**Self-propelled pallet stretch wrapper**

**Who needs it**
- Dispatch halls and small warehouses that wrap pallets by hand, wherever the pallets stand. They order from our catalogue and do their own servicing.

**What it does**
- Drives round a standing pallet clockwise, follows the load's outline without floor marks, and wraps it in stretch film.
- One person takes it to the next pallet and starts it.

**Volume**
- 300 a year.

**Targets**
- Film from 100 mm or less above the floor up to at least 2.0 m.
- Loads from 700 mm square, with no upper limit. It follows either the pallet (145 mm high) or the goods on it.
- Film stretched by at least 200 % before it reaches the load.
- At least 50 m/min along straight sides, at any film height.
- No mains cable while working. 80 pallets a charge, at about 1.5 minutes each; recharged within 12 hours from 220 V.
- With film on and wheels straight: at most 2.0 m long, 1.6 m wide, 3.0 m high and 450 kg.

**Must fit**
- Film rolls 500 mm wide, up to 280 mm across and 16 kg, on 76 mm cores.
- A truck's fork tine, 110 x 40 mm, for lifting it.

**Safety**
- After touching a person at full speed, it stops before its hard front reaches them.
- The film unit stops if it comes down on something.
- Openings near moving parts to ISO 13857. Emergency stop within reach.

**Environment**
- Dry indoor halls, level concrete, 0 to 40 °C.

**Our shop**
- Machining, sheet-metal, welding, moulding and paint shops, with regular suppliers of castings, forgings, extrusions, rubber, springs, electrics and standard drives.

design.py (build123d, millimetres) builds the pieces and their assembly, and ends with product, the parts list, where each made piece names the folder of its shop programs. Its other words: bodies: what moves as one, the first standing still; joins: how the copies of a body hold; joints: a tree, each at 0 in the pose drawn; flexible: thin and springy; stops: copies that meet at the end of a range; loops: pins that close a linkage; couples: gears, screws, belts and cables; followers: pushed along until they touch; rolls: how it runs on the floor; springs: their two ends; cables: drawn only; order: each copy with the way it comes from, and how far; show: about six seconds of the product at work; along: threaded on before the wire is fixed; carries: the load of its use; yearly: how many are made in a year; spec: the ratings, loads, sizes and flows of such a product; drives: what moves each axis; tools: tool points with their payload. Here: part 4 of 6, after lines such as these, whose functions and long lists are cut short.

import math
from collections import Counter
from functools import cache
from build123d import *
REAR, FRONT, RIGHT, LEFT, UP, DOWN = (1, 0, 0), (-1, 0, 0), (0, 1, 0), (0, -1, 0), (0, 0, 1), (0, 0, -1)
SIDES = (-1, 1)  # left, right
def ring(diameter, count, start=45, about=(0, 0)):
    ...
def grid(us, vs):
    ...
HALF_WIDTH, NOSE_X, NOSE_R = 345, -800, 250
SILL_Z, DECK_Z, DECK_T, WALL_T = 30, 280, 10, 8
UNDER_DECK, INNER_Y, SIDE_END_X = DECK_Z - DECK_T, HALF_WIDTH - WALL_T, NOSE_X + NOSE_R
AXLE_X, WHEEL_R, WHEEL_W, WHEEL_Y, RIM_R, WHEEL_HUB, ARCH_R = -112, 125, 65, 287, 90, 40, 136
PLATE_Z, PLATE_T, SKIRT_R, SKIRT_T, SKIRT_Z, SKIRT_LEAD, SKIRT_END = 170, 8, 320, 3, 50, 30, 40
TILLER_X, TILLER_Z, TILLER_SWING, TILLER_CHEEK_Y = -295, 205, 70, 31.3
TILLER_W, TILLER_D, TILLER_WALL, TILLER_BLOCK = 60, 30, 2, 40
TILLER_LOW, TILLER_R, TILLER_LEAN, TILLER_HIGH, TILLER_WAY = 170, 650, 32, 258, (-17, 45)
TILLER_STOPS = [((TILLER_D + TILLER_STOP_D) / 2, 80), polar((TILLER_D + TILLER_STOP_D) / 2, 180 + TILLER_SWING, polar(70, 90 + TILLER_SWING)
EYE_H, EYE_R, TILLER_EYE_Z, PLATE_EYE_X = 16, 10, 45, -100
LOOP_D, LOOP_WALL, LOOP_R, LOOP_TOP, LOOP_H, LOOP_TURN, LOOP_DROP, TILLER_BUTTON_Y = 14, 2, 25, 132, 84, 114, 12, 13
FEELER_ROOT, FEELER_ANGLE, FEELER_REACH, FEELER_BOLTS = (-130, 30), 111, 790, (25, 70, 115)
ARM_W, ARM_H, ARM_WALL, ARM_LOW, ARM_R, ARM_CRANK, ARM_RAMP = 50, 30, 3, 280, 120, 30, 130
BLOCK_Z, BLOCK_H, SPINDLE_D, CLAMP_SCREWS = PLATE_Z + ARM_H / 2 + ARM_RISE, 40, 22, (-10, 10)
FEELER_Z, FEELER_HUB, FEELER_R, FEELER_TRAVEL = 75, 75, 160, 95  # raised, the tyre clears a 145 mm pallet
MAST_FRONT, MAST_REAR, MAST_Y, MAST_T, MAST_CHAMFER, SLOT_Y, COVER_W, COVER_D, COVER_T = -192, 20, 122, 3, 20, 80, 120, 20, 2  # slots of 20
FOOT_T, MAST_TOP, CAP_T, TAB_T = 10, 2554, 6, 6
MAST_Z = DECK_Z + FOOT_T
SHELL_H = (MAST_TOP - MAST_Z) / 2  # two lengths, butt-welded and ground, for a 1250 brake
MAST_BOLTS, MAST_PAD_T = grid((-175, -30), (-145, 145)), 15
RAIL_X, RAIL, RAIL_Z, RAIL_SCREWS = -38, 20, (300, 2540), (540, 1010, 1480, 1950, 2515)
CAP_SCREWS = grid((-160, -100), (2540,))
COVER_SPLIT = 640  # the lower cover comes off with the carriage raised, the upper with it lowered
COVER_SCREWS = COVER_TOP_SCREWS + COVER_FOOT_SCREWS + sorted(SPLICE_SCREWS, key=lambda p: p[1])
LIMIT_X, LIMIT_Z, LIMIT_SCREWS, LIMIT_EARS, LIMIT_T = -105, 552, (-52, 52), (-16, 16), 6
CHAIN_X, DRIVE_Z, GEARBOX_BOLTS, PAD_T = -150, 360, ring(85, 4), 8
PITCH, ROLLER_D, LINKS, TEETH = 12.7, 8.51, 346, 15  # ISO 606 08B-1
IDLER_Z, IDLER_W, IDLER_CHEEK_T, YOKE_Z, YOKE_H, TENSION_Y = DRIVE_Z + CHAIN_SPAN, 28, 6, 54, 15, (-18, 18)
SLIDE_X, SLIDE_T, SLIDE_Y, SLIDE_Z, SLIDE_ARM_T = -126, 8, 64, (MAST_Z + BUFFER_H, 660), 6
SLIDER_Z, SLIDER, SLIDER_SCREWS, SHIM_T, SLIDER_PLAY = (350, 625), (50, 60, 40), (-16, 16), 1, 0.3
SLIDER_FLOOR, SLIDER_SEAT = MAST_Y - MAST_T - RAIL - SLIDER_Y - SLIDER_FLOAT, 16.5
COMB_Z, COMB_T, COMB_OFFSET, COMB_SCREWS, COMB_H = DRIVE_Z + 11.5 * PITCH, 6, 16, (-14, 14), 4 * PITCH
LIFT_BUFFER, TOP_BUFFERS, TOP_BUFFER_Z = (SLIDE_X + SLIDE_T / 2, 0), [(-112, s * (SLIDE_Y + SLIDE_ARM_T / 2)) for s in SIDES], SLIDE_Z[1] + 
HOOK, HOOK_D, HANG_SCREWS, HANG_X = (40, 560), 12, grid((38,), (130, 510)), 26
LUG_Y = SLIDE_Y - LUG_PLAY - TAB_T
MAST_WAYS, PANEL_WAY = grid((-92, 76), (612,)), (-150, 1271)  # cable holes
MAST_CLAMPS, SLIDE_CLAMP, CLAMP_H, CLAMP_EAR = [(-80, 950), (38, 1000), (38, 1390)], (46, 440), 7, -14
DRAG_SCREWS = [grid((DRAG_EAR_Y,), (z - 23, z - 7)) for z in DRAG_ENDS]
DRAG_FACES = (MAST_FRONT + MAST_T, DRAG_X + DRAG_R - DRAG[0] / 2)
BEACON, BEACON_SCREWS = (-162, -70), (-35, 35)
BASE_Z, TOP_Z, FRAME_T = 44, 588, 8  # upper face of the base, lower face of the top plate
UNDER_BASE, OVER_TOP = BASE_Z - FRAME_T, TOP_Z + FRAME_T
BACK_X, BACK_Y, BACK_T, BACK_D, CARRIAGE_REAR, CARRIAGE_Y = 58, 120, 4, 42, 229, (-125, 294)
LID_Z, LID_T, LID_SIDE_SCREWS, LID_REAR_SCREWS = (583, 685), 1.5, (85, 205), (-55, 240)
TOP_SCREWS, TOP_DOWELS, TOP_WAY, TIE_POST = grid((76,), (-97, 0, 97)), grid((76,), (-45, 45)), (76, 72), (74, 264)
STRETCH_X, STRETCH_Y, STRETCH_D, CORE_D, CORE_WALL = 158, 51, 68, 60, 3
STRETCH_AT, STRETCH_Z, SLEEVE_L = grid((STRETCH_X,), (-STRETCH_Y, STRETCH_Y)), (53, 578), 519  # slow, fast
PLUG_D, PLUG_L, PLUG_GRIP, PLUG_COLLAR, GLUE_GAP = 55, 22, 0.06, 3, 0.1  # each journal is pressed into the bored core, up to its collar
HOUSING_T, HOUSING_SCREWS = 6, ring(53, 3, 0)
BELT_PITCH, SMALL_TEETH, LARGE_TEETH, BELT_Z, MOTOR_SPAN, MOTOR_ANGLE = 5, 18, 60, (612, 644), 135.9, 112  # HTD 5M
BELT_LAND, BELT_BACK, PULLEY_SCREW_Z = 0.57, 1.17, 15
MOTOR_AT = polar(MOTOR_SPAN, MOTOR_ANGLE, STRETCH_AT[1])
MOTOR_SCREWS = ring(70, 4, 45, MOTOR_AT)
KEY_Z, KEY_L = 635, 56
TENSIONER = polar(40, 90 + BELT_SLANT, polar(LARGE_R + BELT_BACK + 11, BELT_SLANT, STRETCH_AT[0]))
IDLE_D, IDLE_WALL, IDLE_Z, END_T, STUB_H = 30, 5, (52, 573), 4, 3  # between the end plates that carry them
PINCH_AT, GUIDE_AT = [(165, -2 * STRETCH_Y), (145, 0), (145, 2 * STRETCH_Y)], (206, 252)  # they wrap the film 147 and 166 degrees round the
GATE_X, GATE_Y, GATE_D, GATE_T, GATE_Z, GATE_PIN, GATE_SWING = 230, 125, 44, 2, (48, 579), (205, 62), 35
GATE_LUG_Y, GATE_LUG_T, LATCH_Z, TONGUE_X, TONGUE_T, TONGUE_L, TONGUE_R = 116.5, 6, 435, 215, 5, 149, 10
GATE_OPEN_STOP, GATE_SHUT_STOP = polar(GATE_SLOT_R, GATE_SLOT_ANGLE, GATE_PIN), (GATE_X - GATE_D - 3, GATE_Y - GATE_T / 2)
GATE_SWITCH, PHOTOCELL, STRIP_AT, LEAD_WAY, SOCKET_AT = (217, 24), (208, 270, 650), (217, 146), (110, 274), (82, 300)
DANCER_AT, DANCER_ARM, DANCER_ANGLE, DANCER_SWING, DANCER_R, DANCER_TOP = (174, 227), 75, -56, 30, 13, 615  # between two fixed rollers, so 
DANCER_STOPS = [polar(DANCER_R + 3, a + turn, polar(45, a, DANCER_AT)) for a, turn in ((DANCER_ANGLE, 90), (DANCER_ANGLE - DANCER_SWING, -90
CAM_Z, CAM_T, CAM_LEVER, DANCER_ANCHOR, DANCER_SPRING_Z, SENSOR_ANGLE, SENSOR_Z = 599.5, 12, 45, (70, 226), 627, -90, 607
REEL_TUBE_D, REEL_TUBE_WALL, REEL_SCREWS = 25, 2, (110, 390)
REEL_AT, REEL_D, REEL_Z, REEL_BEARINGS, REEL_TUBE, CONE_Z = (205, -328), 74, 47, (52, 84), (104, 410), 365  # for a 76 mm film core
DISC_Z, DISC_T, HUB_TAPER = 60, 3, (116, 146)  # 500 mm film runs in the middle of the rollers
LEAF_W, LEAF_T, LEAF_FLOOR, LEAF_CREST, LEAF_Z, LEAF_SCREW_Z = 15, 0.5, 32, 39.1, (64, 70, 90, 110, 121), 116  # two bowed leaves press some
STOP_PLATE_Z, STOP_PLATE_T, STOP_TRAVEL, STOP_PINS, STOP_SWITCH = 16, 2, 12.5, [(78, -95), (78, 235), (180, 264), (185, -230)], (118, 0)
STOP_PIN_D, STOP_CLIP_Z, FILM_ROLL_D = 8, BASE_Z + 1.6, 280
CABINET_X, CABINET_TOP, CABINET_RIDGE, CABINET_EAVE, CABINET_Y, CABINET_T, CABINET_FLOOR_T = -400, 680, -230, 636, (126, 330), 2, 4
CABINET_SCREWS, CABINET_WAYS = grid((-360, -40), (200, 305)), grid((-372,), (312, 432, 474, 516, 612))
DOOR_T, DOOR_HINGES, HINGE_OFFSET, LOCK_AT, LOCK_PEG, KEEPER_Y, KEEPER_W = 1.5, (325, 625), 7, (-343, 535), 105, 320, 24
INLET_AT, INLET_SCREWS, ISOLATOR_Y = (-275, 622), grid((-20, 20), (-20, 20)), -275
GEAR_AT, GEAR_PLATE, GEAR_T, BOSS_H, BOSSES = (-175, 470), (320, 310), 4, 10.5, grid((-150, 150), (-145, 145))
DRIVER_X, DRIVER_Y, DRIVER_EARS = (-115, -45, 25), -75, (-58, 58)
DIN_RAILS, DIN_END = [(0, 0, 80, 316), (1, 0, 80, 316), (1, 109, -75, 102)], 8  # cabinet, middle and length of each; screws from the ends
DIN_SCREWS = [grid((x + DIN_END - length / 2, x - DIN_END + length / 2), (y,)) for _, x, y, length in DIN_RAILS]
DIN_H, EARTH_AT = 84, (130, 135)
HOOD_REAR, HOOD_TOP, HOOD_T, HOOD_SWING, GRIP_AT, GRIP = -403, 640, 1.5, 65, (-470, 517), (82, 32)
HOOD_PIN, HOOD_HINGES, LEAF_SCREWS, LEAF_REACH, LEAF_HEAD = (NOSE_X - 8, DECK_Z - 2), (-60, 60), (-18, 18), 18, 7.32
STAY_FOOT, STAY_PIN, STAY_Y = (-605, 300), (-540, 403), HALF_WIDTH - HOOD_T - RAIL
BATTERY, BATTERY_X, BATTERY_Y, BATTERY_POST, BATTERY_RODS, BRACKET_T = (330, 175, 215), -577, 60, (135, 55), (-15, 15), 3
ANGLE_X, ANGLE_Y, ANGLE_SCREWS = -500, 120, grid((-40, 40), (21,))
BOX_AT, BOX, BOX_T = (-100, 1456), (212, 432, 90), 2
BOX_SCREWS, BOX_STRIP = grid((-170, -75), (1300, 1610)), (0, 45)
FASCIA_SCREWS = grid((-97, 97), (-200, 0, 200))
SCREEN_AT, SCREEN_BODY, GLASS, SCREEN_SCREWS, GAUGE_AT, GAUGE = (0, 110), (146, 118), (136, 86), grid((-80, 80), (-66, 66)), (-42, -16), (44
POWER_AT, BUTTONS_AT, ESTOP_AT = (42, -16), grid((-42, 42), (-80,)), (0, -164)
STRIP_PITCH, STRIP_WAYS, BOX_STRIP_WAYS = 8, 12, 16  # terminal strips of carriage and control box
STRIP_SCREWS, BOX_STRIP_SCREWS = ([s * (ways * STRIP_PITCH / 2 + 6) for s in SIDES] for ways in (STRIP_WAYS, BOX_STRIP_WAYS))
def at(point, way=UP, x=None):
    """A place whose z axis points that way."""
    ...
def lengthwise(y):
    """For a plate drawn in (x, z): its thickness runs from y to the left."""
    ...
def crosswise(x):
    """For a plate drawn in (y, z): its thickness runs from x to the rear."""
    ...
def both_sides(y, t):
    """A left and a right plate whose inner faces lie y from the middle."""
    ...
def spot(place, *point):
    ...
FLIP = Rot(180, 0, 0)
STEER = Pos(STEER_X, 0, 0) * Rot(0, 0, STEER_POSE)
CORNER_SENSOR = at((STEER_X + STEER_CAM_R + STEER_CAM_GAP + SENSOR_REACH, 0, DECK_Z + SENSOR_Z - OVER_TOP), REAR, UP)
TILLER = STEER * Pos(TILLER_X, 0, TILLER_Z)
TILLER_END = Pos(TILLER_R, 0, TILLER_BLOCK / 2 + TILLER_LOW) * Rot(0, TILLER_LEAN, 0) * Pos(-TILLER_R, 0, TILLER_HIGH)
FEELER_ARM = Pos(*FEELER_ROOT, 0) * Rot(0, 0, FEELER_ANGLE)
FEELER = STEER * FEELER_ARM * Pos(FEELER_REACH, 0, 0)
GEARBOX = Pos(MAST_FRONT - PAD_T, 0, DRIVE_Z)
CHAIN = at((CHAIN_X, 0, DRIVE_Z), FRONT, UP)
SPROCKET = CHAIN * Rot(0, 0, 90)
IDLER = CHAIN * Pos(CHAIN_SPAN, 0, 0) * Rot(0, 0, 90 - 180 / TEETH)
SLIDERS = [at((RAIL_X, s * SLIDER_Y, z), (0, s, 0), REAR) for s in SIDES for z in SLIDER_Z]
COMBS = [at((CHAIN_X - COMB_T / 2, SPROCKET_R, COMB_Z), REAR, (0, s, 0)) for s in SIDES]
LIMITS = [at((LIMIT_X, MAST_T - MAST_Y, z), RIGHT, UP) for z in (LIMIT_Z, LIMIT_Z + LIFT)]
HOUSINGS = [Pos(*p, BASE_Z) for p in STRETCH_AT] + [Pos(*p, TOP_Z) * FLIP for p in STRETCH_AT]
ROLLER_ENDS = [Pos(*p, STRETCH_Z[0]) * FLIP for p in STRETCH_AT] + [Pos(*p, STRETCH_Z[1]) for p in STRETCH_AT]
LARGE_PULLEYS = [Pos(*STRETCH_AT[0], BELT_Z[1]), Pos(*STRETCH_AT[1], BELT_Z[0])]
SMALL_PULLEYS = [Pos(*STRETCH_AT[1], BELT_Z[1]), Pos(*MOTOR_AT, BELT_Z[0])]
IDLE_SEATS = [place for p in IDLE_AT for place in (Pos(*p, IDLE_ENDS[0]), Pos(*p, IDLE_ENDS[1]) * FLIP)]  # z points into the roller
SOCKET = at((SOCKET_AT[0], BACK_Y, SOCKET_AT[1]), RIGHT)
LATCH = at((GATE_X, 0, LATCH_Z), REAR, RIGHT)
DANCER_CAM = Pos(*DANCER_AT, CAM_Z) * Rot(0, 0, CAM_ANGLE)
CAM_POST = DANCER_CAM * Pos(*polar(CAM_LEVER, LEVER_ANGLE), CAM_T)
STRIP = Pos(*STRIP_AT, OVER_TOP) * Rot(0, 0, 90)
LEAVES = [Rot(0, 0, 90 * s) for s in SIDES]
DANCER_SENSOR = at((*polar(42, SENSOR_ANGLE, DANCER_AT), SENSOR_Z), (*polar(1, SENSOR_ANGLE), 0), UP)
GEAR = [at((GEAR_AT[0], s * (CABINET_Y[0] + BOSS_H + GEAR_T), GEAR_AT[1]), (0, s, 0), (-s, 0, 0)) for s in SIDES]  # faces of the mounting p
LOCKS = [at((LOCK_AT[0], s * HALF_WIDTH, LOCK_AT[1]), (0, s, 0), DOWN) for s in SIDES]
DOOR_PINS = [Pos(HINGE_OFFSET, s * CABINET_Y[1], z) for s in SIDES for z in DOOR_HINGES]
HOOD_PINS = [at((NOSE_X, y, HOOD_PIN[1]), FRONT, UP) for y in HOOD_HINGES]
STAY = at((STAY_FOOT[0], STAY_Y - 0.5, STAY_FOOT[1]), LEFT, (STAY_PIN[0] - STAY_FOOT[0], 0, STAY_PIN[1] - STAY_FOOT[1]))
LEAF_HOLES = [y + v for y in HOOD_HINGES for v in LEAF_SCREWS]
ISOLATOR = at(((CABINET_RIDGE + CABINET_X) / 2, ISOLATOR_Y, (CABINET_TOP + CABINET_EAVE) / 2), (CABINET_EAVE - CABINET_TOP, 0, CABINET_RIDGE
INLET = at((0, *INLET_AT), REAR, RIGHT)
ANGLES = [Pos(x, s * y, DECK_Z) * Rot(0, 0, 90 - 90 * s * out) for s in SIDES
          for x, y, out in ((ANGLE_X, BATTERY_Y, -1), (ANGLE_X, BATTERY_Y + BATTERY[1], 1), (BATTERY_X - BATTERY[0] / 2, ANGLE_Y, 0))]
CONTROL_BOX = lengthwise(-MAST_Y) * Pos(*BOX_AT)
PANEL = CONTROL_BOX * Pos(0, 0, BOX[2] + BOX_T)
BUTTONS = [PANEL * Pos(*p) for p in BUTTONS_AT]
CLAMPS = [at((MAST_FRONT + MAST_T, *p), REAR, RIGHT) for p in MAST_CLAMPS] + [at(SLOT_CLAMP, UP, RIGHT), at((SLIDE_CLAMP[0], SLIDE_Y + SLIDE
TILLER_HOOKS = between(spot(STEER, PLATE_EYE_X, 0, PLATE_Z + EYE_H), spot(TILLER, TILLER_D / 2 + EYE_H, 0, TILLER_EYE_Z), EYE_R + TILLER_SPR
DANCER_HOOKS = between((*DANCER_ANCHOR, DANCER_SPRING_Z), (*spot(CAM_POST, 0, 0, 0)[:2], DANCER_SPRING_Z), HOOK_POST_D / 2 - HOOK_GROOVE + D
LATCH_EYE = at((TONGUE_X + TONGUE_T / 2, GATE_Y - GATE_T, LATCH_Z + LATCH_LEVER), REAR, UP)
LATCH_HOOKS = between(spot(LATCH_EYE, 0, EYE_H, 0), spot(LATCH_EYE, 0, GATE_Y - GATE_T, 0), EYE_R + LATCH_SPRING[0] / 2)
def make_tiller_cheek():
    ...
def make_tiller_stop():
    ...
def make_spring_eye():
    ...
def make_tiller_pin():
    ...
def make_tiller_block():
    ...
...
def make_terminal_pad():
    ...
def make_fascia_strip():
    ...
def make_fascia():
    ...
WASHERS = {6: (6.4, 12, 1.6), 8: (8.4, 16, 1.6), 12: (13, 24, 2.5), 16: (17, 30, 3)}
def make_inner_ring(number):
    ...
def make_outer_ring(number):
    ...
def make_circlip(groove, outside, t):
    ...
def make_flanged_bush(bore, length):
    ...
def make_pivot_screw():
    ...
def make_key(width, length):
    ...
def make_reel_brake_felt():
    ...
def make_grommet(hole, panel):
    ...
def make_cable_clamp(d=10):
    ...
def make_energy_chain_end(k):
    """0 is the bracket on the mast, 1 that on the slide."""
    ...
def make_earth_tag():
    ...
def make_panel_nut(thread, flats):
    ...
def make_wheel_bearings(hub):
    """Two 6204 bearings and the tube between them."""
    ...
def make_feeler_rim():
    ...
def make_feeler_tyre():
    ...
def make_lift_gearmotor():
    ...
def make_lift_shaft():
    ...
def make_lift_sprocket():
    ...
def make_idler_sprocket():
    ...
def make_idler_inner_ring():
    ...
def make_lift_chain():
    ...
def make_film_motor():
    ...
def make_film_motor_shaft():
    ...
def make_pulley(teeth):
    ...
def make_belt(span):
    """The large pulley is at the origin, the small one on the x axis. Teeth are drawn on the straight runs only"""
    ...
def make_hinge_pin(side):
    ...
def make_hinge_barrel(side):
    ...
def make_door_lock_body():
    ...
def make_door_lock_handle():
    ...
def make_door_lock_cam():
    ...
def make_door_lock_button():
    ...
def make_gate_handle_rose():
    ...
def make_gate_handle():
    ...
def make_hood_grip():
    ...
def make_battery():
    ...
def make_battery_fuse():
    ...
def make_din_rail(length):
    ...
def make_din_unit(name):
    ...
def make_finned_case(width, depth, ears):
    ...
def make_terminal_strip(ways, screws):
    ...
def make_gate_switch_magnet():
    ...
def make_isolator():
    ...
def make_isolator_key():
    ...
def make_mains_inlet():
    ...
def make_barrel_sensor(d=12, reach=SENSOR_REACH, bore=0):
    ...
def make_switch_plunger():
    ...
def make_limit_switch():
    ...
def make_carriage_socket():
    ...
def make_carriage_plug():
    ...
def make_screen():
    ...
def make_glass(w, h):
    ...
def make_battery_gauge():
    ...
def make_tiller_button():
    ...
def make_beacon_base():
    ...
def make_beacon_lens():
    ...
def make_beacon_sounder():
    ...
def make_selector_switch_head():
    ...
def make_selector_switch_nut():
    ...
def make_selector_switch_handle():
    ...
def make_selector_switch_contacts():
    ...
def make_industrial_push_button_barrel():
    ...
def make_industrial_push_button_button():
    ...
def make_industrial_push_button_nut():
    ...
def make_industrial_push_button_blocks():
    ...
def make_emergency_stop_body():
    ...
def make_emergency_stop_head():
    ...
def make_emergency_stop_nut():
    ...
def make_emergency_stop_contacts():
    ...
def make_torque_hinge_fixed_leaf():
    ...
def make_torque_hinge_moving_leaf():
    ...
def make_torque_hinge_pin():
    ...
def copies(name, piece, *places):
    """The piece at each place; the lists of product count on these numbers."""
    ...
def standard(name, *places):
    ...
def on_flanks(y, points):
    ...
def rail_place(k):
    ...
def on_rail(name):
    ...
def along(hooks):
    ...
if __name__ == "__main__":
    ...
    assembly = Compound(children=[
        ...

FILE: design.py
        *copies("Tiller cheek", make_tiller_cheek(), *[TILLER * p for p in both_sides(TILLER_CHEEK_Y, WALL_T)]),  # Tiller cheek
        *copies("Tiller stop", make_tiller_stop(), *[TILLER * at((x, 0, z), RIGHT) for x, z in TILLER_STOPS]),  # Tiller stop
        TILLER * at((0, -TILLER_CHEEK_Y - WALL_T, 0), RIGHT) * make_tiller_pin(),  # Tiller pin-1
        TILLER * at((0, TILLER_CHEEK_Y + WALL_T + 0.4, 0), RIGHT) * make_circlip(15.2, 20, 1),  # Tiller circlip-1
        TILLER * make_tiller_block(),  # Tiller block-1
        *copies("Tiller bush", make_flanged_bush(16, 17), *[TILLER * p for p in on_flanks(TILLER_W / 2, [(0, 0)])]),  # Tiller bush
        TILLER * make_tiller_tube(),  # Tiller tube-1
        TILLER * at((TILLER_D / 2, *TILLER_WAY), REAR) * make_grommet(12, TILLER_WALL),  # Tiller grommet-1
        TILLER * TILLER_END * make_tiller_cap(),  # Tiller cap-1
        *copies("Tiller loop", make_tiller_loop(), *[TILLER * TILLER_END * at((0, s * TILLER_W / 2, -LOOP_DROP), UP, (0, s, 0)) for s in SIDES]),  # Tiller loop
        *copies("Tiller button", make_tiller_button(), *[TILLER * TILLER_END * Pos(0, s * TILLER_BUTTON_Y, TILLER_WALL) for s in SIDES]),  # Tiller button
        *copies("Spring eye", make_spring_eye(), STEER * at((PLATE_EYE_X, 0, PLATE_Z), LEFT, REAR), TILLER * at((TILLER_D / 2, 0, TILLER_EYE_Z), LEFT, DOWN)),  # Spring eye
        along(TILLER_HOOKS) * make_tiller_spring(),  # Tiller spring-1

        STEER * FEELER_ARM * Pos(0, 0, PLATE_Z + ARM_H / 2) * make_feeler_arm(),  # Feeler arm-1
        STEER * FEELER_ARM * Pos(0, 0, PLATE_Z + ARM_WALL) * make_feeler_clamp_bar(),  # Feeler clamp bar-1
        *standard("Feeler arm screw", *[STEER * FEELER_ARM * Pos(x, 0, PLATE_Z + ARM_WALL + PLATE_T) for x in FEELER_BOLTS]),  # Feeler arm screw
        FEELER * Pos(0, 0, BLOCK_Z) * make_feeler_block(),  # Feeler block-1
        *standard("Feeler clamp screw", *[FEELER * at((SPINDLE_D / 2 + 20, 0, BLOCK_Z + z), REAR) for z in CLAMP_SCREWS]),  # Feeler clamp screw
        FEELER * make_feeler_spindle(),  # Feeler spindle-1
        *copies("Feeler circlip", make_circlip(21, 27, 1.2), *[FEELER * Pos(0, 0, z) for z in FEELER_CLIPS]),  # Feeler circlip
        FEELER * Pos(0, 0, FEELER_Z) * make_wheel_bearings(FEELER_HUB),  # Feeler wheel bearings-1
        FEELER * Pos(0, 0, FEELER_Z) * make_feeler_rim(),  # Feeler rim-1
        FEELER * Pos(0, 0, FEELER_Z) * make_feeler_tyre(),  # Feeler tyre-1
        *standard("Feeler washer", FEELER * Pos(0, 0, FEELER_Z - 3)),  # Feeler washer
        *standard("Feeler nut", FEELER * Pos(0, 0, FEELER_Z - 3) * FLIP),  # Feeler nut

        Pos(0, 0, DECK_Z) * make_mast_foot(),  # Mast foot-1
        Pos(0, 0, MAST_Z) * make_mast_shell(-1, 0),  # Lower left mast shell-1
        Pos(0, 0, MAST_Z) * make_mast_shell(1, 0),  # Lower right mast shell-1
        Pos(0, 0, MAST_Z + SHELL_H) * make_mast_shell(-1, 1),  # Upper left mast shell-1
        Pos(0, 0, MAST_Z + SHELL_H) * make_mast_shell(1, 1),  # Upper right mast shell-1
        *standard("Mast screw", *[Pos(*p, MAST_Z) for p in MAST_BOLTS]),  # Mast screw
        *copies("Mast grommet", make_grommet(30, MAST_T), *[at((MAST_FRONT, *p), FRONT) for p in MAST_WAYS]),  # Mast grommet
        crosswise(MAST_FRONT - PAD_T) * Pos(0, DRIVE_Z) * make_gearbox_pad(),  # Gearbox pad-1
        crosswise(MAST_REAR - COVER_T - TAB_T) * make_foot_tab(),  # Foot tab-1
        *copies("Guide rail", make_guide_rail(), *[Pos(RAIL_X, s * (MAST_Y - MAST_T - RAIL / 2), RAIL_Z[0]) for s in SIDES]),  # Guide rail
        *standard("Rail screw", *on_flanks(MAST_Y, grid((RAIL_X,), RAIL_SCREWS))),  # Rail screw
        Pos(0, 0, MAST_TOP) * make_mast_cap(),  # Mast cap-1
        *copies("Cap side tab", make_cap_side_tab(), *both_sides(MAST_Y - MAST_T - TAB_T, TAB_T)),  # Cap side tab
        crosswise(MAST_REAR - COVER_T - TAB_T) * make_cap_rear_tab(),  # Cap rear tab-1
        *copies("Buffer post", make_buffer_post(), *[Pos(*p, TOP_BUFFER_Z) for p in TOP_BUFFERS]),  # Buffer post
        *standard("Mast cap screw", *on_flanks(MAST_Y, CAP_SCREWS)),  # Mast cap screw
        at((MAST_REAR, 0, COVER_SPLIT), UP, RIGHT) * make_mast_cover(),  # Mast cover-1
        at((MAST_REAR, 0, MAST_Z), UP, RIGHT) * make_lower_mast_cover(),  # Lower mast cover-1
        crosswise(MAST_REAR - COVER_T - TAB_T) * make_cover_splice(),  # Cover splice-1
        *standard("Mast cover screw", *[at((MAST_REAR, *p), REAR) for p in COVER_SCREWS]),  # Mast cover screw
        *copies("Limit strip", make_limit_strip(), *LIMITS),  # Limit strip
        *standard("Limit strip screw", *[p * Pos(x, 0, -MAST_T) * FLIP for p in LIMITS for x in LIMIT_SCREWS]),  # Limit strip screw
        *copies("Limit switch", make_limit_switch(), *[p * Pos(0, 0, LIMIT_T) for p in LIMITS]),  # Limit switch
        *standard("Limit switch screw", *[p * Pos(x, 0, LIMIT_T + 4) for p in LIMITS for x in LIMIT_EARS]),  # Limit switch screw
        Pos(*BEACON, MAST_TOP + CAP_T) * make_beacon_base(),  # Beacon base-1
        at((*BEACON, MAST_TOP + CAP_T + 34), REAR) * make_beacon_lens(),  # Beacon lens-1
        at((*BEACON, MAST_TOP + CAP_T + 34), REAR) * make_beacon_sounder(),  # Beacon sounder-1
        *standard("Beacon screw", *[Pos(BEACON[0], BEACON[1] + y, MAST_TOP + CAP_T + 4) for y in BEACON_SCREWS]),  # Beacon screw

        GEARBOX * make_lift_gearmotor(),  # Lift gearmotor-1
        *standard("Gearbox screw", *[GEARBOX * at((PAD_T + MAST_T, *p), REAR) for p in GEARBOX_BOLTS]),  # Gearbox screw
        SPROCKET * make_lift_shaft(),  # Lift shaft-1
        SPROCKET * Pos(6.5, 0, 10) * make_key(6, 22),  # Lift key-1
        SPROCKET * make_lift_sprocket(),  # Lift sprocket-1
        *standard("Sprocket set screw", SPROCKET * at((22.5, 0, 14), REAR)),  # Sprocket set screw
        CHAIN * make_lift_chain(),  # Lift chain-1
        IDLER * make_idler_sprocket(),  # Idler sprocket-1
        IDLER * make_idler_inner_ring(),  # Idler inner ring-1
        Pos(CHAIN_X, 0, IDLER_Z + YOKE_Z) * make_idler_yoke(),  # Idler yoke-1
        *copies("Idler cheek", make_idler_cheek(), *[crosswise(CHAIN_X + x) * Pos(0, IDLER_Z) for x in (-IDLER_W / 2 - 0.2 - IDLER_CHEEK_T, IDLER_W / 2 + 0.2)]),  # Idler cheek
        *standard("Idler screw", at((CHAIN_X - IDLER_W / 2 - 0.2 - IDLER_CHEEK_T, 0, IDLER_Z), FRONT)),  # Idler screw
        *standard("Idler nut", at((CHAIN_X + IDLER_W / 2 + 0.2 + IDLER_CHEEK_T, 0, IDLER_Z), REAR)),  # Idler nut
        *standard("Tension screw", *[Pos(CHAIN_X, y, IDLER_Z + YOKE_Z) * FLIP for y in TENSION_Y]),  # Tension screw
        *standard("Tension nut", *[Pos(CHAIN_X, y, MAST_TOP + CAP_T) for y in TENSION_Y]),  # Tension nut
        crosswise(SLIDE_X) * make_slide_plate(),  # Slide plate-1
        *copies("Slide arm", make_slide_arm(), *both_sides(SLIDE_Y, SLIDE_ARM_T)),  # Slide arm
        lengthwise(-SLIDE_Y - SLIDE_ARM_T) * Pos(LIMIT_X, LIMIT_Z) * make_sensing_plate(),  # Sensing plate-1
        *copies("Slider", make_slider(), *SLIDERS),  # Slider
        *copies("Slider shim", make_slider_shim(), *[p * Pos(0, 0, -SHIM_T) for p in SLIDERS]),  # Slider shim
        *standard("Slider washer", *[p * Pos(0, y, SLIDER_SEAT) for p in SLIDERS for y in SLIDER_SCREWS]),  # Slider washer
        *standard("Slider screw", *[p * Pos(0, y, SLIDER_SEAT + WASHERS[6][2]) for p in SLIDERS for y in SLIDER_SCREWS]),  # Slider screw
        COMBS[0] * make_chain_comb(),  # Chain comb-1
        COMBS[1] * make_chain_keeper(),  # Chain keeper-1
        *copies("Comb bridge", make_comb_bridge(), *[at(spot(p, COMB_OFFSET, 0, 0), LEFT, REAR) for p in COMBS]),  # Comb bridge
        *standard("Comb screw", *[p * Pos(COMB_OFFSET, y, COMB_T) for p in COMBS for y in COMB_SCREWS]),  # Comb screw
        crosswise(DRAG_FACES[1]) * make_energy_chain_tab(),  # Energy chain tab-1
        Pos() * make_energy_chain_end(0),  # Energy chain fixed end-1
        Pos() * make_energy_chain_end(1),  # Energy chain moving end-1

        *standard("Energy chain screw", *[at((face - t, *p), FRONT) for face, t, points in zip(DRAG_FACES, (MAST_T, END_T), DRAG_SCREWS) for p in points]),  # Energy chain screw
        CLAMPS[3] * make_clamp_pad(),  # Clamp pad-1

        *copies("Cable clamp", make_cable_clamp(), *CLAMPS),  # Cable clamp
        *standard("Cable clamp screw", *[p * Pos(CLAMP_EAR, 0, 3) for p in CLAMPS]),  # Cable clamp screw
        Pos(0, 0, UNDER_BASE) * make_carriage_base(),  # Carriage base-1
        Pos(0, 0, BASE_Z) * make_carriage_back(),  # Carriage back-1
        Pos(0, 0, TOP_Z - FRAME_T) * make_head_bar(),  # Head bar-1
        *copies("Carriage lug", make_carriage_lug(), *both_sides(LUG_Y, TAB_T)),  # Carriage lug
        at((HOOK[0], 0, HOOK[1]), RIGHT) * make_hook_bar(),  # Hook bar-1
        *standard("Carriage screw", *on_flanks(SLIDE_Y + SLIDE_ARM_T, HANG_SCREWS)),  # Carriage screw
        Pos(*TIE_POST, BASE_Z) * make_tie_post(),  # Tie post-1
        *copies("Gate lug", make_gate_lug(), *both_sides(GATE_LUG_Y, GATE_LUG_T)),  # Gate lug
        Pos(0, 0, TOP_Z) * make_top_plate(),  # Top plate-1
        *standard("Top plate screw", *[Pos(*p, OVER_TOP) for p in [*TOP_SCREWS, TIE_POST]]),  # Top plate screw
        *standard("Top plate dowel", *[Pos(*p, TOP_Z - FRAME_T) for p in TOP_DOWELS]),  # Top plate dowel
        Pos(*TOP_WAY, OVER_TOP) * make_grommet(14, 2 * FRAME_T),  # Head bar grommet-1
        Pos(*LEAD_WAY, OVER_TOP) * make_grommet(20, FRAME_T),  # Top plate grommet-1
        Pos(0, 0, LID_Z[1]) * FLIP * make_carriage_cover(),  # Carriage cover-1
        *standard("Carriage cover screw", *[at((x, CARRIAGE_Y[0] - LID_T, TOP_Z + FRAME_T / 2), LEFT) for x in LID_SIDE_SCREWS], *[at((CARRIAGE_REAR + LID_T, y, TOP_Z + FRAME_T / 2), REAR) for y in LID_REAR_SCREWS]),  # Carriage cover screw
        *copies("Bearing housing", make_bearing_housing(), *HOUSINGS),  # Bearing housing
        *standard("Housing screw", *[p * Pos(*q, -FRAME_T) * FLIP for p in HOUSINGS for q in HOUSING_SCREWS]),  # Housing screw
        *copies("Stretch bearing outer ring", make_outer_ring(6002), *[p * Pos(0, 0, 3) for p in ROLLER_ENDS]),  # Stretch bearing outer ring
        *copies("Stretch bearing inner ring", make_inner_ring(6002), *[p * Pos(0, 0, 3) for p in ROLLER_ENDS]),  # Stretch bearing inner ring
        *copies("Roller core", make_roller_core(), *[Pos(*p, STRETCH_Z[0] + PLUG_COLLAR) for p in STRETCH_AT]),  # Roller core
        *copies("Roller sleeve", make_roller_sleeve(), *[Pos(*p, STRETCH_Z[0] + PLUG_COLLAR) for p in STRETCH_AT]),  # Roller sleeve
        *copies("Lower journal", make_lower_journal(), *ROLLER_ENDS[:2]),  # Lower journal
        *copies("Drive journal", make_drive_journal(), *ROLLER_ENDS[2:]),  # Drive journal
        *copies("Roller key", make_key(4, KEY_L), *[Pos(x + 3.5, y, KEY_Z) for x, y in STRETCH_AT]),  # Roller key
        Pos(*MOTOR_AT, TOP_Z) * make_film_motor(),  # Film motor-1
        Pos(*MOTOR_AT, TOP_Z) * make_film_motor_shaft(),  # Film motor shaft-1
        Pos(MOTOR_AT[0] + 3.5, MOTOR_AT[1], TOP_Z + 31) * make_key(4, 25),  # Film motor key-1
        *standard("Film motor screw", *[Pos(*p, OVER_TOP) for p in MOTOR_SCREWS]),  # Film motor screw
        *copies("Large pulley", make_pulley(LARGE_TEETH), *LARGE_PULLEYS),  # Large pulley
        *copies("Small pulley", make_pulley(SMALL_TEETH), *SMALL_PULLEYS),  # Small pulley
        *standard("Pulley set screw", *[p * at((13.5, 0, PULLEY_SCREW_Z), REAR) for p in LARGE_PULLEYS + SMALL_PULLEYS]),  # Pulley set screw
        LARGE_PULLEYS[1] * Rot(0, 0, MOTOR_ANGLE) * make_belt(MOTOR_SPAN),  # Motor belt-1
        LARGE_PULLEYS[0] * Rot(0, 0, 90) * make_belt(2 * STRETCH_Y),  # Stretch belt-1
        Pos(*TENSIONER, OVER_TOP) * make_tensioner_post(),  # Tensioner post-1
        *standard("Tensioner post screw", Pos(*TENSIONER, TOP_Z) * FLIP),  # Tensioner post screw
        *standard("Tensioner screw", Pos(*TENSIONER, BELT_Z[1] + 7)),  # Tensioner screw
        *copies("Tensioner bearing outer ring", make_outer_ring(608), *[Pos(*TENSIONER, BELT_Z[1] + z) for z in (-7, 0)]),  # Tensioner bearing outer ring
        *copies("Tensioner bearing inner ring", make_inner_ring(608), *[Pos(*TENSIONER, BELT_Z[1] + z) for z in (-7, 0)]),  # Tensioner bearing inner ring

        *copies("Idle roller tube", make_idle_roller_tube(), *IDLE_SEATS[::2]),  # Idle roller tube
        *copies("Idle bearing outer ring", make_outer_ring(608), *IDLE_SEATS),  # Idle bearing outer ring
        *copies("Idle bearing inner ring", make_inner_ring(608), *IDLE_SEATS),  # Idle bearing inner ring
        *copies("Roller stub", make_roller_stub(), *IDLE_SEATS[:8]),  # Roller stub
        *standard("Stub screw", *[p * Pos(0, 0, -STUB_H - END_T) * FLIP for p in IDLE_SEATS[:8]]),  # Stub screw
        IDLE_SEATS[8] * make_guide_foot_stub(),  # Guide foot stub-1
        IDLE_SEATS[9] * make_guide_head_stub(),  # Guide head stub-1
        *standard("Guide stub screw", Pos(*GUIDE_AT, UNDER_BASE) * FLIP, Pos(*GUIDE_AT, OVER_TOP)),  # Guide stub screw
        Pos() * make_film_gate(),  # Film gate-1
        *copies("Gate end plate", make_gate_end_plate(), Pos(0, 0, IDLE_Z[0] - END_T), Pos(0, 0, IDLE_Z[1])),  # Gate end plate
        *copies("Gate pivot screw", make_pivot_screw(), *on_flanks(GATE_LUG_Y + GATE_LUG_T, [GATE_PIN, GATE_OPEN_STOP])),  # Gate pivot screw
        *standard("Gate stop pin", Pos(*GATE_SHUT_STOP, OVER_TOP - 24)),  # Gate stop pin
        LATCH * make_gate_handle_rose(),  # Gate handle rose-1
        LATCH * Pos(0, 0, -GATE_T) * FLIP * make_panel_nut(22, 27),  # Gate handle nut-1
        LATCH * make_gate_handle(),  # Gate handle-1
        LATCH * Pos(0, 0, TONGUE_X - GATE_X) * make_latch_tongue(),  # Latch tongue-1
        *standard("Tongue screw", LATCH * Pos(0, 0, TONGUE_X - GATE_X) * FLIP),  # Tongue screw
        LATCH_EYE * make_spring_eye(),  # Latch spring eye-1
        along(LATCH_HOOKS) * make_latch_spring(),  # Latch spring-1
        Pos(*GATE_SWITCH, OVER_TOP) * make_barrel_sensor(),  # Gate switch-1
        Pos(*GATE_SWITCH, IDLE_Z[1] + END_T) * make_gate_switch_magnet(),  # Gate switch magnet-1
        Pos(*DANCER_AT, UNDER_BASE) * make_dancer_shaft(),  # Dancer shaft-1
        *copies("Dancer arm", make_dancer_arm(), *[Pos(*DANCER_AT, z) * Rot(0, 0, DANCER_ANGLE) for z in (IDLE_Z[0] - END_T, IDLE_Z[1])]),  # Dancer arm
        Pos(*DANCER_AT, IDLE_Z[1] + END_T) * make_dancer_spacer(),  # Dancer spacer-1
        *copies("Dancer bush", make_flanged_bush(12, 9), Pos(*DANCER_AT, BASE_Z), Pos(*DANCER_AT, OVER_TOP)),  # Dancer bush
        *standard("Dancer washer", Pos(*DANCER_AT, BASE_Z + 1), Pos(*DANCER_AT, OVER_TOP + 1)),  # Dancer washer
        *standard("Dancer stop pin", *[Pos(*p, UNDER_BASE) for p in DANCER_STOPS]),  # Dancer stop pin
        DANCER_CAM * make_dancer_cam(),  # Dancer cam-1
        *standard("Cam set screw", DANCER_CAM * at((26, 0, CAM_T / 2), REAR)),  # Cam set screw
        CAM_POST * make_cam_post(),  # Cam post-1
        Pos(*DANCER_ANCHOR, OVER_TOP) * make_anchor_post(),  # Anchor post-1
        along(DANCER_HOOKS) * make_dancer_spring(),  # Dancer spring-1
        *copies("Sensor tab", make_sensor_tab(), CORNER_SENSOR, DANCER_SENSOR),  # Sensor tab
        DANCER_SENSOR * make_barrel_sensor(),  # Dancer sensor-1
        at(PHOTOCELL, LEFT, UP) * make_photocell_tab(),  # Photocell tab-1
        at(PHOTOCELL, LEFT, UP) * make_barrel_sensor(18, 18),  # Photocell-1
        STRIP * make_terminal_strip(STRIP_WAYS, STRIP_SCREWS),  # Terminal strip-1
        *standard("Carriage strip screw", *[STRIP * Pos(x, 0, 4) for x in STRIP_SCREWS]),  # Carriage strip screw
        SOCKET * make_carriage_socket(),  # Carriage socket-1
        SOCKET * Pos(0, 0, -BACK_T) * FLIP * make_panel_nut(20, 24),  # Carriage socket nut-1
        SOCKET * make_carriage_plug(),  # Carriage plug-1
        Pos(*REEL_AT) * make_reel_stub(),  # Reel stub-1
        *standard("Reel stub screw", Pos(*REEL_AT, UNDER_BASE) * FLIP),  # Reel stub screw
        *copies("Reel bearing outer ring", make_outer_ring(6005), *[Pos(*REEL_AT, z) for z in REEL_BEARINGS]),  # Reel bearing outer ring
        *copies("Reel bearing inner ring", make_inner_ring(6005), *[Pos(*REEL_AT, z) for z in REEL_BEARINGS]),  # Reel bearing inner ring
        Pos(*REEL_AT, REEL_BEARINGS[0] + 12) * make_reel_spacer(),  # Reel spacer-1
        Pos(*REEL_AT, REEL_BEARINGS[1] + 12) * make_circlip(23.9, 30, 1.2),  # Reel circlip-1
        Pos(*REEL_AT) * make_reel_hub(),  # Reel hub-1
        Pos(*REEL_AT, DISC_Z) * make_reel_disc(),  # Reel disc-1
        *copies("Core leaf", make_core_leaf(), *[Pos(*REEL_AT) * p for p in LEAVES]),  # Core leaf
        *standard("Core leaf screw", *[Pos(*REEL_AT) * p * at((LEAF_FLOOR + LEAF_T, 0, LEAF_SCREW_Z), REAR) for p in LEAVES]),  # Core leaf screw
        Pos(*REEL_AT, REEL_TUBE[0]) * make_reel_tube(),  # Reel tube-1
        Pos(*REEL_AT, CONE_Z) * make_reel_cone(),  # Reel cone-1
        *standard("Reel set screw", *[Pos(*REEL_AT) * at((REEL_TUBE_D / 2 + 20, 0, z), REAR) for z in REEL_SCREWS]),  # Reel set screw
        Pos(*REEL_AT, BASE_Z) * make_reel_brake_felt(),  # Reel brake felt-1
        Pos(0, 0, STOP_PLATE_Z) * make_stop_plate(),  # Stop plate-1
        *copies("Stop plate pin", make_stop_plate_pin(), *[Pos(*p) for p in STOP_PINS]),  # Stop plate pin
        *standard("Stop plate washer", *[Pos(*p, BASE_Z) for p in STOP_PINS]),  # Stop plate washer
        *copies("Stop plate circlip", make_circlip(7.6, 11, 0.8), *[Pos(*p, STOP_CLIP_Z) for p in STOP_PINS]),  # Stop plate circlip
        *copies("Stop plate spring", make_stop_plate_spring(), *[Pos(*p, STOP_PLATE_Z + STOP_PLATE_T) for p in STOP_PINS]),  # Stop plate spring
        Pos(*STOP_SWITCH, BASE_Z) * make_barrel_sensor(bore=7.1),  # Stop plate switch-1
        Pos(*STOP_SWITCH, BASE_Z) * make_switch_plunger(),  # Stop plate switch plunger-1

        Pos() * make_cabinet_shell(-1),  # Left cabinet shell-1
        Pos() * make_cabinet_shell(1),  # Right cabinet shell-1
        *copies("Cabinet wall", make_cabinet_wall(), *both_sides(CABINET_Y[0] - CABINET_T, CABINET_T)),  # Cabinet wall
        *copies("Cabinet floor", make_cabinet_floor(), *[Pos(0, s * CABINET_FLOOR_Y, DECK_Z) for s in SIDES]),  # Cabinet floor
        *standard("Cabinet screw", *[Pos(x, s * y, DECK_Z + CABINET_FLOOR_T) for s in SIDES for x, y in CABINET_SCREWS]),  # Cabinet screw
        *copies("Grommet", make_grommet(30, CABINET_T), *on_flanks(CABINET_Y[0], CABINET_WAYS), at((PANEL_WAY[0], -MAST_Y - BOX_T, PANEL_WAY[1]), LEFT)),  # Grommet
        *copies("Latch keeper", make_latch_keeper(), *[Pos(CABINET_X + CABINET_T + KEEPER_W / 2, s * KEEPER_Y, LOCK_AT[1]) * Rot(0, 0, 90 - 90 * s) for s in SIDES]),  # Latch keeper
        at((0, -HALF_WIDTH, 0), RIGHT, FRONT) * make_cabinet_door(-1),  # Left door-1
        at((0, HALF_WIDTH, 0), LEFT, REAR) * make_cabinet_door(1),  # Right door-1
        *copies("Left hinge pin", make_hinge_pin(-1), *DOOR_PINS[:2]),  # Left hinge pin
        *copies("Left hinge barrel", make_hinge_barrel(-1), *DOOR_PINS[:2]),  # Left hinge barrel
        *copies("Right hinge pin", make_hinge_pin(1), *DOOR_PINS[2:]),  # Right hinge pin
        *copies("Right hinge barrel", make_hinge_barrel(1), *DOOR_PINS[2:]),  # Right hinge barrel
        *copies("Door lock body", make_door_lock_body(), *LOCKS),  # Door lock body
        *copies("Door lock button", make_door_lock_button(), *LOCKS),  # Door lock button
        *copies("Door lock nut", make_panel_nut(22, 27), *[p * Pos(x, 0, -DOOR_T) * FLIP for p in LOCKS for x in (0, LOCK_PEG)]),  # Door lock nut
        *copies("Door lock handle", make_door_lock_handle(), *LOCKS),  # Door lock handle
        *copies("Door lock cam", make_door_lock_cam(), LOCKS[0] * Rot(0, 0, 180), LOCKS[1]),  # Door lock cam
        *copies("Plate boss", make_plate_boss(), *[p * Pos(*q, -GEAR_T - BOSS_H) for p in GEAR for q in BOSSES]),  # Plate boss
        *copies("Mounting plate", make_mounting_plate(), *GEAR),  # Mounting plate
        *standard("Mounting plate screw", *[p * Pos(*q) for p in GEAR for q in BOSSES]),  # Mounting plate screw
        *copies("DIN rail", make_din_rail(DIN_RAILS[0][3]), rail_place(0), rail_place(1)),  # DIN rail
        rail_place(2) * make_din_rail(DIN_RAILS[2][3]),  # Short DIN rail-1
        *standard("DIN rail screw", *[GEAR[rail[0]] * Pos(*p, 1) for rail, screws in zip(DIN_RAILS, DIN_SCREWS) for p in screws]),  # DIN rail screw
        on_rail("Main breaker") * make_din_unit("Main breaker"),  # Main breaker-1
        on_rail("Control breaker") * make_din_unit("Control breaker"),  # Control breaker-1
        on_rail("Contactor") * make_din_unit("Contactor"),  # Contactor-1
        on_rail("Terminal blocks") * make_din_unit("Terminal blocks"),  # Terminal blocks-1
        on_rail("Logic supply") * make_din_unit("Logic supply"),  # Logic supply-1
        on_rail("PLC") * make_din_unit("PLC"),  # PLC-1
        on_rail("Analogue module") * make_din_unit("Analogue module"),  # Analogue module-1
        on_rail("Digital module") * make_din_unit("Digital module"),  # Digital module-1
        GEAR[0] * Pos(DRIVER_X[1], DRIVER_Y) * make_finned_case(200, 65, (DRIVER_X[0] - DRIVER_X[1], DRIVER_X[2] - DRIVER_X[1])),  # Charger-1
        *copies("Motor controller", make_finned_case(62, 40, (0,)), *[GEAR[1] * Pos(x, DRIVER_Y) for x in DRIVER_X]),  # Motor controller
        *standard("Driver screw", *[p * Pos(x, DRIVER_Y + y, 3) for p, xs in zip(GEAR, (DRIVER_X[::2], DRIVER_X)) for x, y in grid(xs, DRIVER_EARS)]),  # Driver screw
        on_rail("Film breaker") * make_din_unit("Film breaker"),  # Film breaker-1
        on_rail("Lift breaker") * make_din_unit("Lift breaker"),  # Lift breaker-1
        on_rail("Traction breaker") * make_din_unit("Traction breaker"),  # Traction breaker-1
        on_rail("Safety relay") * make_din_unit("Safety relay"),  # Safety relay-1
        on_rail("Panel terminals") * make_din_unit("Panel terminals"),  # Panel terminals-1
        on_rail("Bumper terminals") * make_din_unit("Bumper terminals"),  # Bumper terminals-1
        on_rail("Carriage terminals") * make_din_unit("Carriage terminals"),  # Carriage terminals-1
        GEAR[0] * Pos(*EARTH_AT) * make_earth_tag(),  # Earth ring terminal-1
        *standard("Earth screw", GEAR[0] * Pos(*EARTH_AT, 0.8)),  # Earth screw
        ISOLATOR * make_isolator(),  # Isolator-1
        ISOLATOR * make_panel_nut(22, 34),  # Isolator nut-1
        ISOLATOR * make_isolator_key(),  # Isolator key-1
        INLET * make_mains_inlet(),  # Mains inlet-1
        *standard("Inlet screw", *[INLET * Pos(*p, 4) for p in INLET_SCREWS]),  # Inlet screw
        *standard("Inlet nut", *[INLET * Pos(*p, -CABINET_T) * FLIP for p in INLET_SCREWS]),  # Inlet nut

        *copies("Battery", make_battery(), *[Pos(BATTERY_X, s * (BATTERY_Y + BATTERY[1] / 2), DECK_Z) * Rot(0, 0, 90 + 90 * s) for s in SIDES]),  # Battery
        Pos(BATTERY_X + BATTERY_POST[0], BATTERY_POST[1] - BATTERY_Y - BATTERY[1] / 2, DECK_Z + BATTERY[2]) * make_battery_fuse(),  # Battery fuse-1
        *copies("Battery angle", make_battery_angle(), *ANGLES),  # Battery angle
        *standard("Battery angle screw", *[p * Pos(*q, BRACKET_T) for p in ANGLES for q in ANGLE_SCREWS]),  # Battery angle screw
        Pos(BATTERY_X, 0, DECK_Z + BATTERY[2]) * make_battery_bar(),  # Battery bar-1
        *standard("Battery rod", *[Pos(BATTERY_X, y, UNDER_DECK + 246) for y in BATTERY_RODS]),  # Battery rod
        *standard("Battery nut", *[Pos(BATTERY_X, y, DECK_Z + BATTERY[2] + BRACKET_T) for y in BATTERY_RODS], *[Pos(BATTERY_X, y, UNDER_DECK) * FLIP for y in BATTERY_RODS]),  # Battery nut
        Pos(0, 0, DECK_Z) * make_hood_skirt(),  # Hood skirt-1
        Pos(0, 0, HOOD_TOP - HOOD_T) * make_hood_top(),  # Hood top-1
        crosswise(NOSE_X + HOOD_T) * Pos(0, HOOD_PIN[1] + LEAF_REACH) * make_hood_hinge_strip(),  # Hood hinge strip-1
        *copies("Hood grip", make_hood_grip(), *[at((GRIP_AT[0], s * HALF_WIDTH, GRIP_AT[1]), (0, s, 0), REAR) for s in SIDES]),  # Hood grip
        *copies("Hood hinge fixed leaf", make_torque_hinge_fixed_leaf(), *HOOD_PINS),  # Hood hinge fixed leaf
        *copies("Hood hinge pin", make_torque_hinge_pin(), *HOOD_PINS),  # Hood hinge pin
        *copies("Hood hinge moving leaf", make_torque_hinge_moving_leaf(), *HOOD_PINS),  # Hood hinge moving leaf
        *standard("Hood hinge screw", *[at((NOSE_X - LEAF_HEAD, y, HOOD_PIN[1] + s * LEAF_REACH), FRONT) for s in SIDES for y in LEAF_HOLES]),  # Hood hinge screw
        Pos(STAY_PIN[0], STAY_Y, STAY_PIN[1]) * make_hood_rib(),  # Hood rib-1
        lengthwise(STAY_Y + TAB_T) * Pos(*STAY_FOOT) * make_stay_lug(),  # Stay lug-1
        STAY * make_hood_stay(),  # Hood stay-1
        *copies("Stay screw", make_pivot_screw(), *[at((x, STAY_Y, z), LEFT) for x, z in (STAY_FOOT, STAY_PIN)]),  # Stay screw

        CONTROL_BOX * make_control_box(),  # Control box-1
        *standard("Control box screw", *on_flanks(MAST_Y + BOX_T, BOX_SCREWS)[:4]),  # Control box screw
        *standard("Control box nut", *[at((x, MAST_T - MAST_Y, z), RIGHT) for x, z in BOX_SCREWS]),  # Control box nut
        CONTROL_BOX * Pos(*BOX_STRIP, BOX_T) * make_terminal_pad(),  # Terminal pad-1
        CONTROL_BOX * Pos(*BOX_STRIP, BOX_T + TAB_T) * make_terminal_strip(BOX_STRIP_WAYS, BOX_STRIP_SCREWS),  # Box terminal strip-1
        *standard("Box strip screw", *[CONTROL_BOX * Pos(BOX_STRIP[0] + x, BOX_STRIP[1], BOX_T + TAB_T + 4) for x in BOX_STRIP_SCREWS]),  # Box strip screw
        *copies("Fascia strip", make_fascia_strip(), *[CONTROL_BOX * Pos(0, 0, BOX[2]) * Rot(0, 0, a) for a in (0, 180)]),  # Fascia strip
        PANEL * make_fascia(),  # Fascia-1
        *standard("Fascia screw", *[PANEL * Pos(*p) for p in FASCIA_SCREWS]),  # Fascia screw
        PANEL * Pos(*SCREEN_AT) * make_screen(),  # Touch screen-1
        PANEL * Pos(*SCREEN_AT, 7) * make_glass(*GLASS),  # Touch screen glass-1
        *standard("Screen screw", *[PANEL * Pos(*SCREEN_AT) * Pos(*p, -BOX_T) * FLIP for p in SCREEN_SCREWS]),  # Screen screw
        PANEL * Pos(*GAUGE_AT) * make_battery_gauge(),  # Battery gauge-1
        PANEL * Pos(*GAUGE_AT, 2) * make_glass(38, 20),  # Battery gauge glass-1
        PANEL * Pos(*POWER_AT) * make_selector_switch_head(),  # Power switch head-1
        PANEL * Pos(*POWER_AT) * make_selector_switch_handle(),  # Power switch handle-1
        PANEL * Pos(*POWER_AT) * make_selector_switch_nut(),  # Power switch nut-1
        PANEL * Pos(*POWER_AT) * make_selector_switch_contacts(),  # Power switch contacts-1
        *copies("Push button barrel", make_industrial_push_button_barrel(), *BUTTONS),  # Push button barrel
        *copies("Push button head", make_industrial_push_button_button(), *BUTTONS),  # Push button head
        *copies("Push button nut", make_industrial_push_button_nut(), *BUTTONS),  # Push button nut
        *copies("Push button contacts", make_industrial_push_button_blocks(), *BUTTONS),  # Push button contacts
        PANEL * Pos(*ESTOP_AT) * make_emergency_stop_body(),  # Emergency stop body-1
        PANEL * Pos(*ESTOP_AT) * make_emergency_stop_head(),  # Emergency stop head-1
        PANEL * Pos(*ESTOP_AT) * make_emergency_stop_nut(),  # Emergency stop nut-1
        PANEL * Pos(*ESTOP_AT) * make_emergency_stop_contacts(),  # Emergency stop contacts-1
    ])

# ---------------------------------------------------------------- product

NAVY, GREY, WHITE, BLACK, ZINC = "#2a2f5c paint", "#a7a6a9 paint", "#e6e4e6 paint", "black paint", "zinc steel"
S235, S355, DC01, FREE_CUTTING = "mild steel S235", "structural steel S355", "steel DC01", "free-cutting steel 11SMnPb30"
MADE = {
    (S235, NAVY): ["Deck", "Side plate", "Right side plate", "Rear plate", "Bulkhead", "Fork channel", "Apron", "Axle seat", "Axle web", "Mast pad", "Buffer lug", "Battery stop", "Stay lug", "Left wheel skirt", "Right wheel skirt", "Wheel cheek", "Axle tube",
                   "Tiller cheek", "Tiller stop", "Tiller block", "Tiller tube", "Tiller cap", "Spring eye", "Feeler arm", "Feeler block", "Mast foot", "Lower left mast shell",
                   "Lower right mast shell", "Upper left mast shell", "Upper right mast shell", "Gearbox pad", "Foot tab", "Mast cap", "Cap side tab", "Cap rear tab", "Buffer post", "Mast cover", "Slide plate", "Slide arm",
                   "Sensing plate", "Carriage base", "Carriage back", "Head bar", "Carriage lug", "Hook bar", "Tie post", "Gate lug", "Top plate", "Sensor tab", "Photocell tab", "Gate end plate",
                   "Cabinet floor", "Latch keeper", "Plate boss", "Lower mast cover", "Comb bridge", "Energy chain tab", "Clamp pad", "Latch spring eye", "Anchor post", "Stop plate pin"],
    (DC01, NAVY): ["Carriage cover", "Film gate", "Stop plate", "Left cabinet shell", "Right cabinet shell", "Cabinet wall", "Left door", "Right door"],
    (S235, ZINC): ["Kick strip", "Cover splice", "Limit strip", "Idler yoke", "Idler cheek", "Chain keeper", "Latch tongue", "Dancer shaft", "Dancer arm", "Dancer cam", "Battery angle", "Battery bar",
                   "Lower journal", "Reel disc", "Reel tube", "Steering cam", "Feeler clamp bar", "Cam post", "Hood stay", "Mounting plate"],
    (S355, NAVY): ["Steering plate", "Spring post"], (S355, ZINC): ["Drive journal", "Roller core"],
    ("steel C45", ZINC): ["Steering post", "Front axle", "Tiller pin", "Feeler spindle", "Reel stub", "Chain comb"],
    (FREE_CUTTING, ZINC): ["Steering head", "Head sleeve", "Post sleeve", "Post collar", "Bearing housing", "Tensioner post", "Roller stub", "Guide foot stub", "Guide head stub", "Reel spacer", "Dancer spacer"],
    (DC01, GREY): ["Hood skirt", "Hood top"], (S235, GREY): ["Hood hinge strip", "Hood rib"], (DC01, WHITE): ["Control box"], (S235, WHITE): ["Fascia strip", "Terminal pad"], (DC01, "#1b2032 paint"): ["Fascia"],
    ("galvanised steel DX51D", ZINC): ["Slider shim"], (S235, "steel"): ["Guide rail"],
    (S235, BLACK): ["Tiller loop"], ("spring steel", BLACK): ["Bumper hoop"], ("spring steel", "blackened steel"): ["Steering spring", "Tiller spring", "Dancer spring", "Stop plate spring", "Latch spring", "Core leaf"],
    ("aluminium 6061-T6", "aluminium"): ["Idle roller tube"], ("aluminium 6061-T6", "#333436 paint"): ["Reel hub"],
    ("PA6", "white plastic"): ["Slider"], ("PA6", "#333436 plastic"): ["Reel cone"], ("TPU", "black rubber"): ["Roller sleeve"],
}
SAME_SHAPE = {"Latch spring eye": "Spring eye"}


def thread(d, pitch, a, b, male=False):
    a, b = (p if isinstance(p, tuple) else (0, 0, p) for p in (a, b))
    return {"male": male, "d": d, "pitch": pitch, "from": a, "to": b}


def barrel(name):
    return [(name, "brass", "nickel", 40, thread(12, 1, -13, 0, True))]


BOUGHT = {  # what is ordered: its pieces, each with material, finish, grams and threads
    "transaxle with differential, DC motor 24 V 500 W 2700 rpm with suppression, gearbox 30:1, 42 N m, spring-applied brake 6 N m with hand release and its switch, 500 kg": [
        ("Transaxle", "aluminium", "aluminium", 16000), ("Half shaft", "steel", "steel", 660, thread(16, 2, WHEEL_HUB - 2, WHEEL_HUB + 25, True)),
        ("Brake release cam", "steel", ZINC, 250, thread(8, 1.25, 30, 14)), ("Brake release lever", "steel", "red paint", 100, thread(8, 1.25, 30, 16, True))],
    "drive wheel 250 x 65, non-marking solid rubber, bore 20 with keyway, hub cap, 300 kg": [
        ("Rear wheel centre", "aluminium", "#77797b paint", 1700), ("Rear tyre", "rubber", "#4a4c4b plastic", 1900), ("Hub cap", "PP", "black plastic", 15)],
    "polyurethane wheel 125 x 50, bore 20, ball-bearing, cast iron, 500 kg": [
        ("Front wheel centre", "cast iron", "grey paint", 1325), ("Front tyre", "polyurethane", "red plastic", 217), ("Front wheel bearings", "bearing steel", "steel", 246)],
    "foam-filled wheel 320 x 100, steel rim, bore 20, ball-bearing": [
        ("Feeler rim", "steel", "grey paint", 1100), ("Feeler tyre", "rubber", "black rubber", 2100), ("Feeler wheel bearings", "bearing steel", "steel", 250)],
    "worm gear motor, DC 24 V 340 W 2100 rpm with suppression, spring-applied brake 2 N m and Hall encoder, self-locking gearbox size 50, 80:1, 60 N m": [
        ("Lift gearmotor", "aluminium", "grey paint", 7000, *[thread(8, 1.25, (0, *p), (-18, *p)) for p in GEARBOX_BOLTS]), ("Lift shaft", "steel", "steel", 500)],
    "sprocket 08B-1, 15 teeth, bore 20, keyway 6": [("Lift sprocket", "steel C45", "steel", 341, thread(6, 1, (22.5, 0, 14), (12.8, 0, 14)))],
    "idler sprocket 08B-1, 15 teeth, sealed ball bearing, bore 12": [("Idler sprocket", "steel C45", "steel", 190), ("Idler inner ring", "bearing steel", "steel", 70)],
    f"roller chain 08B-1, simplex, {LINKS} pitches": [("Lift chain", "steel", "blackened steel", 3070)],
    "DC motor 24 V 280 W 1500 rpm with suppression, 1.8 N m, 90 x 190, shaft 12": [
        ("Film motor", "steel", BLACK, 4200, *[thread(6, 1, (*p, 0), (*p, -12)) for p in ring(70, 4)]), ("Film motor shaft", "steel", "steel", 170)],
    "timing pulley HTD 5M, 60 teeth, 15 mm belt, bore 12, keyway": [("Large pulley", "aluminium", "aluminium", 380, thread(4, 0.7, (14, 0, PULLEY_SCREW_Z), (7.8, 0, PULLEY_SCREW_Z)))],
    "timing pulley HTD 5M, 18 teeth, 15 mm belt, bore 12, keyway": [("Small pulley", "steel", "steel", 110, thread(4, 0.7, (14, 0, PULLEY_SCREW_Z), (7.8, 0, PULLEY_SCREW_Z)))],
    "timing belt HTD 5M, 15 wide, endless, 475 long, 95 teeth": [("Motor belt", "rubber", "black rubber", 24)],
    "timing belt HTD 5M, 15 wide, endless, 410 long, 82 teeth": [("Stretch belt", "rubber", "black rubber", 21)],
    "thrust ball bearing 51108, 40 x 60 x 13": [(f"Thrust bearing {part}", "bearing steel 100Cr6", "steel", grams) for part, grams in (("housing washer", 44.4), ("balls", 30), ("shaft washer", 45.6))],
    "parallel key DIN6885 A 6 x 6 x 28": [("Wheel key", "steel C45", "steel", 8)], "parallel key DIN6885 A 6 x 6 x 22": [("Lift key", "steel C45", "steel", 6)],
    "parallel key DIN6885 A 4 x 4 x 56": [("Roller key", "steel C45", "steel", 7)], "parallel key DIN6885 A 4 x 4 x 25": [("Film motor key", "steel C45", "steel", 3)],
    "shaft circlip DIN 471 8 x 0.8, groove 7.6 x 0.9": [("Stop plate circlip", "spring steel", "blackened steel", 0.2)],
    "shaft circlip DIN 471 16 x 1, groove 15.2 x 1.1": [("Tiller circlip", "spring steel", "blackened steel", 1)],
    "shaft circlip DIN 471 22 x 1.2, groove 21 x 1.3": [("Feeler circlip", "spring steel", "blackened steel", 1.5)],
    "shaft circlip DIN 471 25 x 1.2, groove 23.9 x 1.3": [("Reel circlip", "spring steel", "blackened steel", 2)],
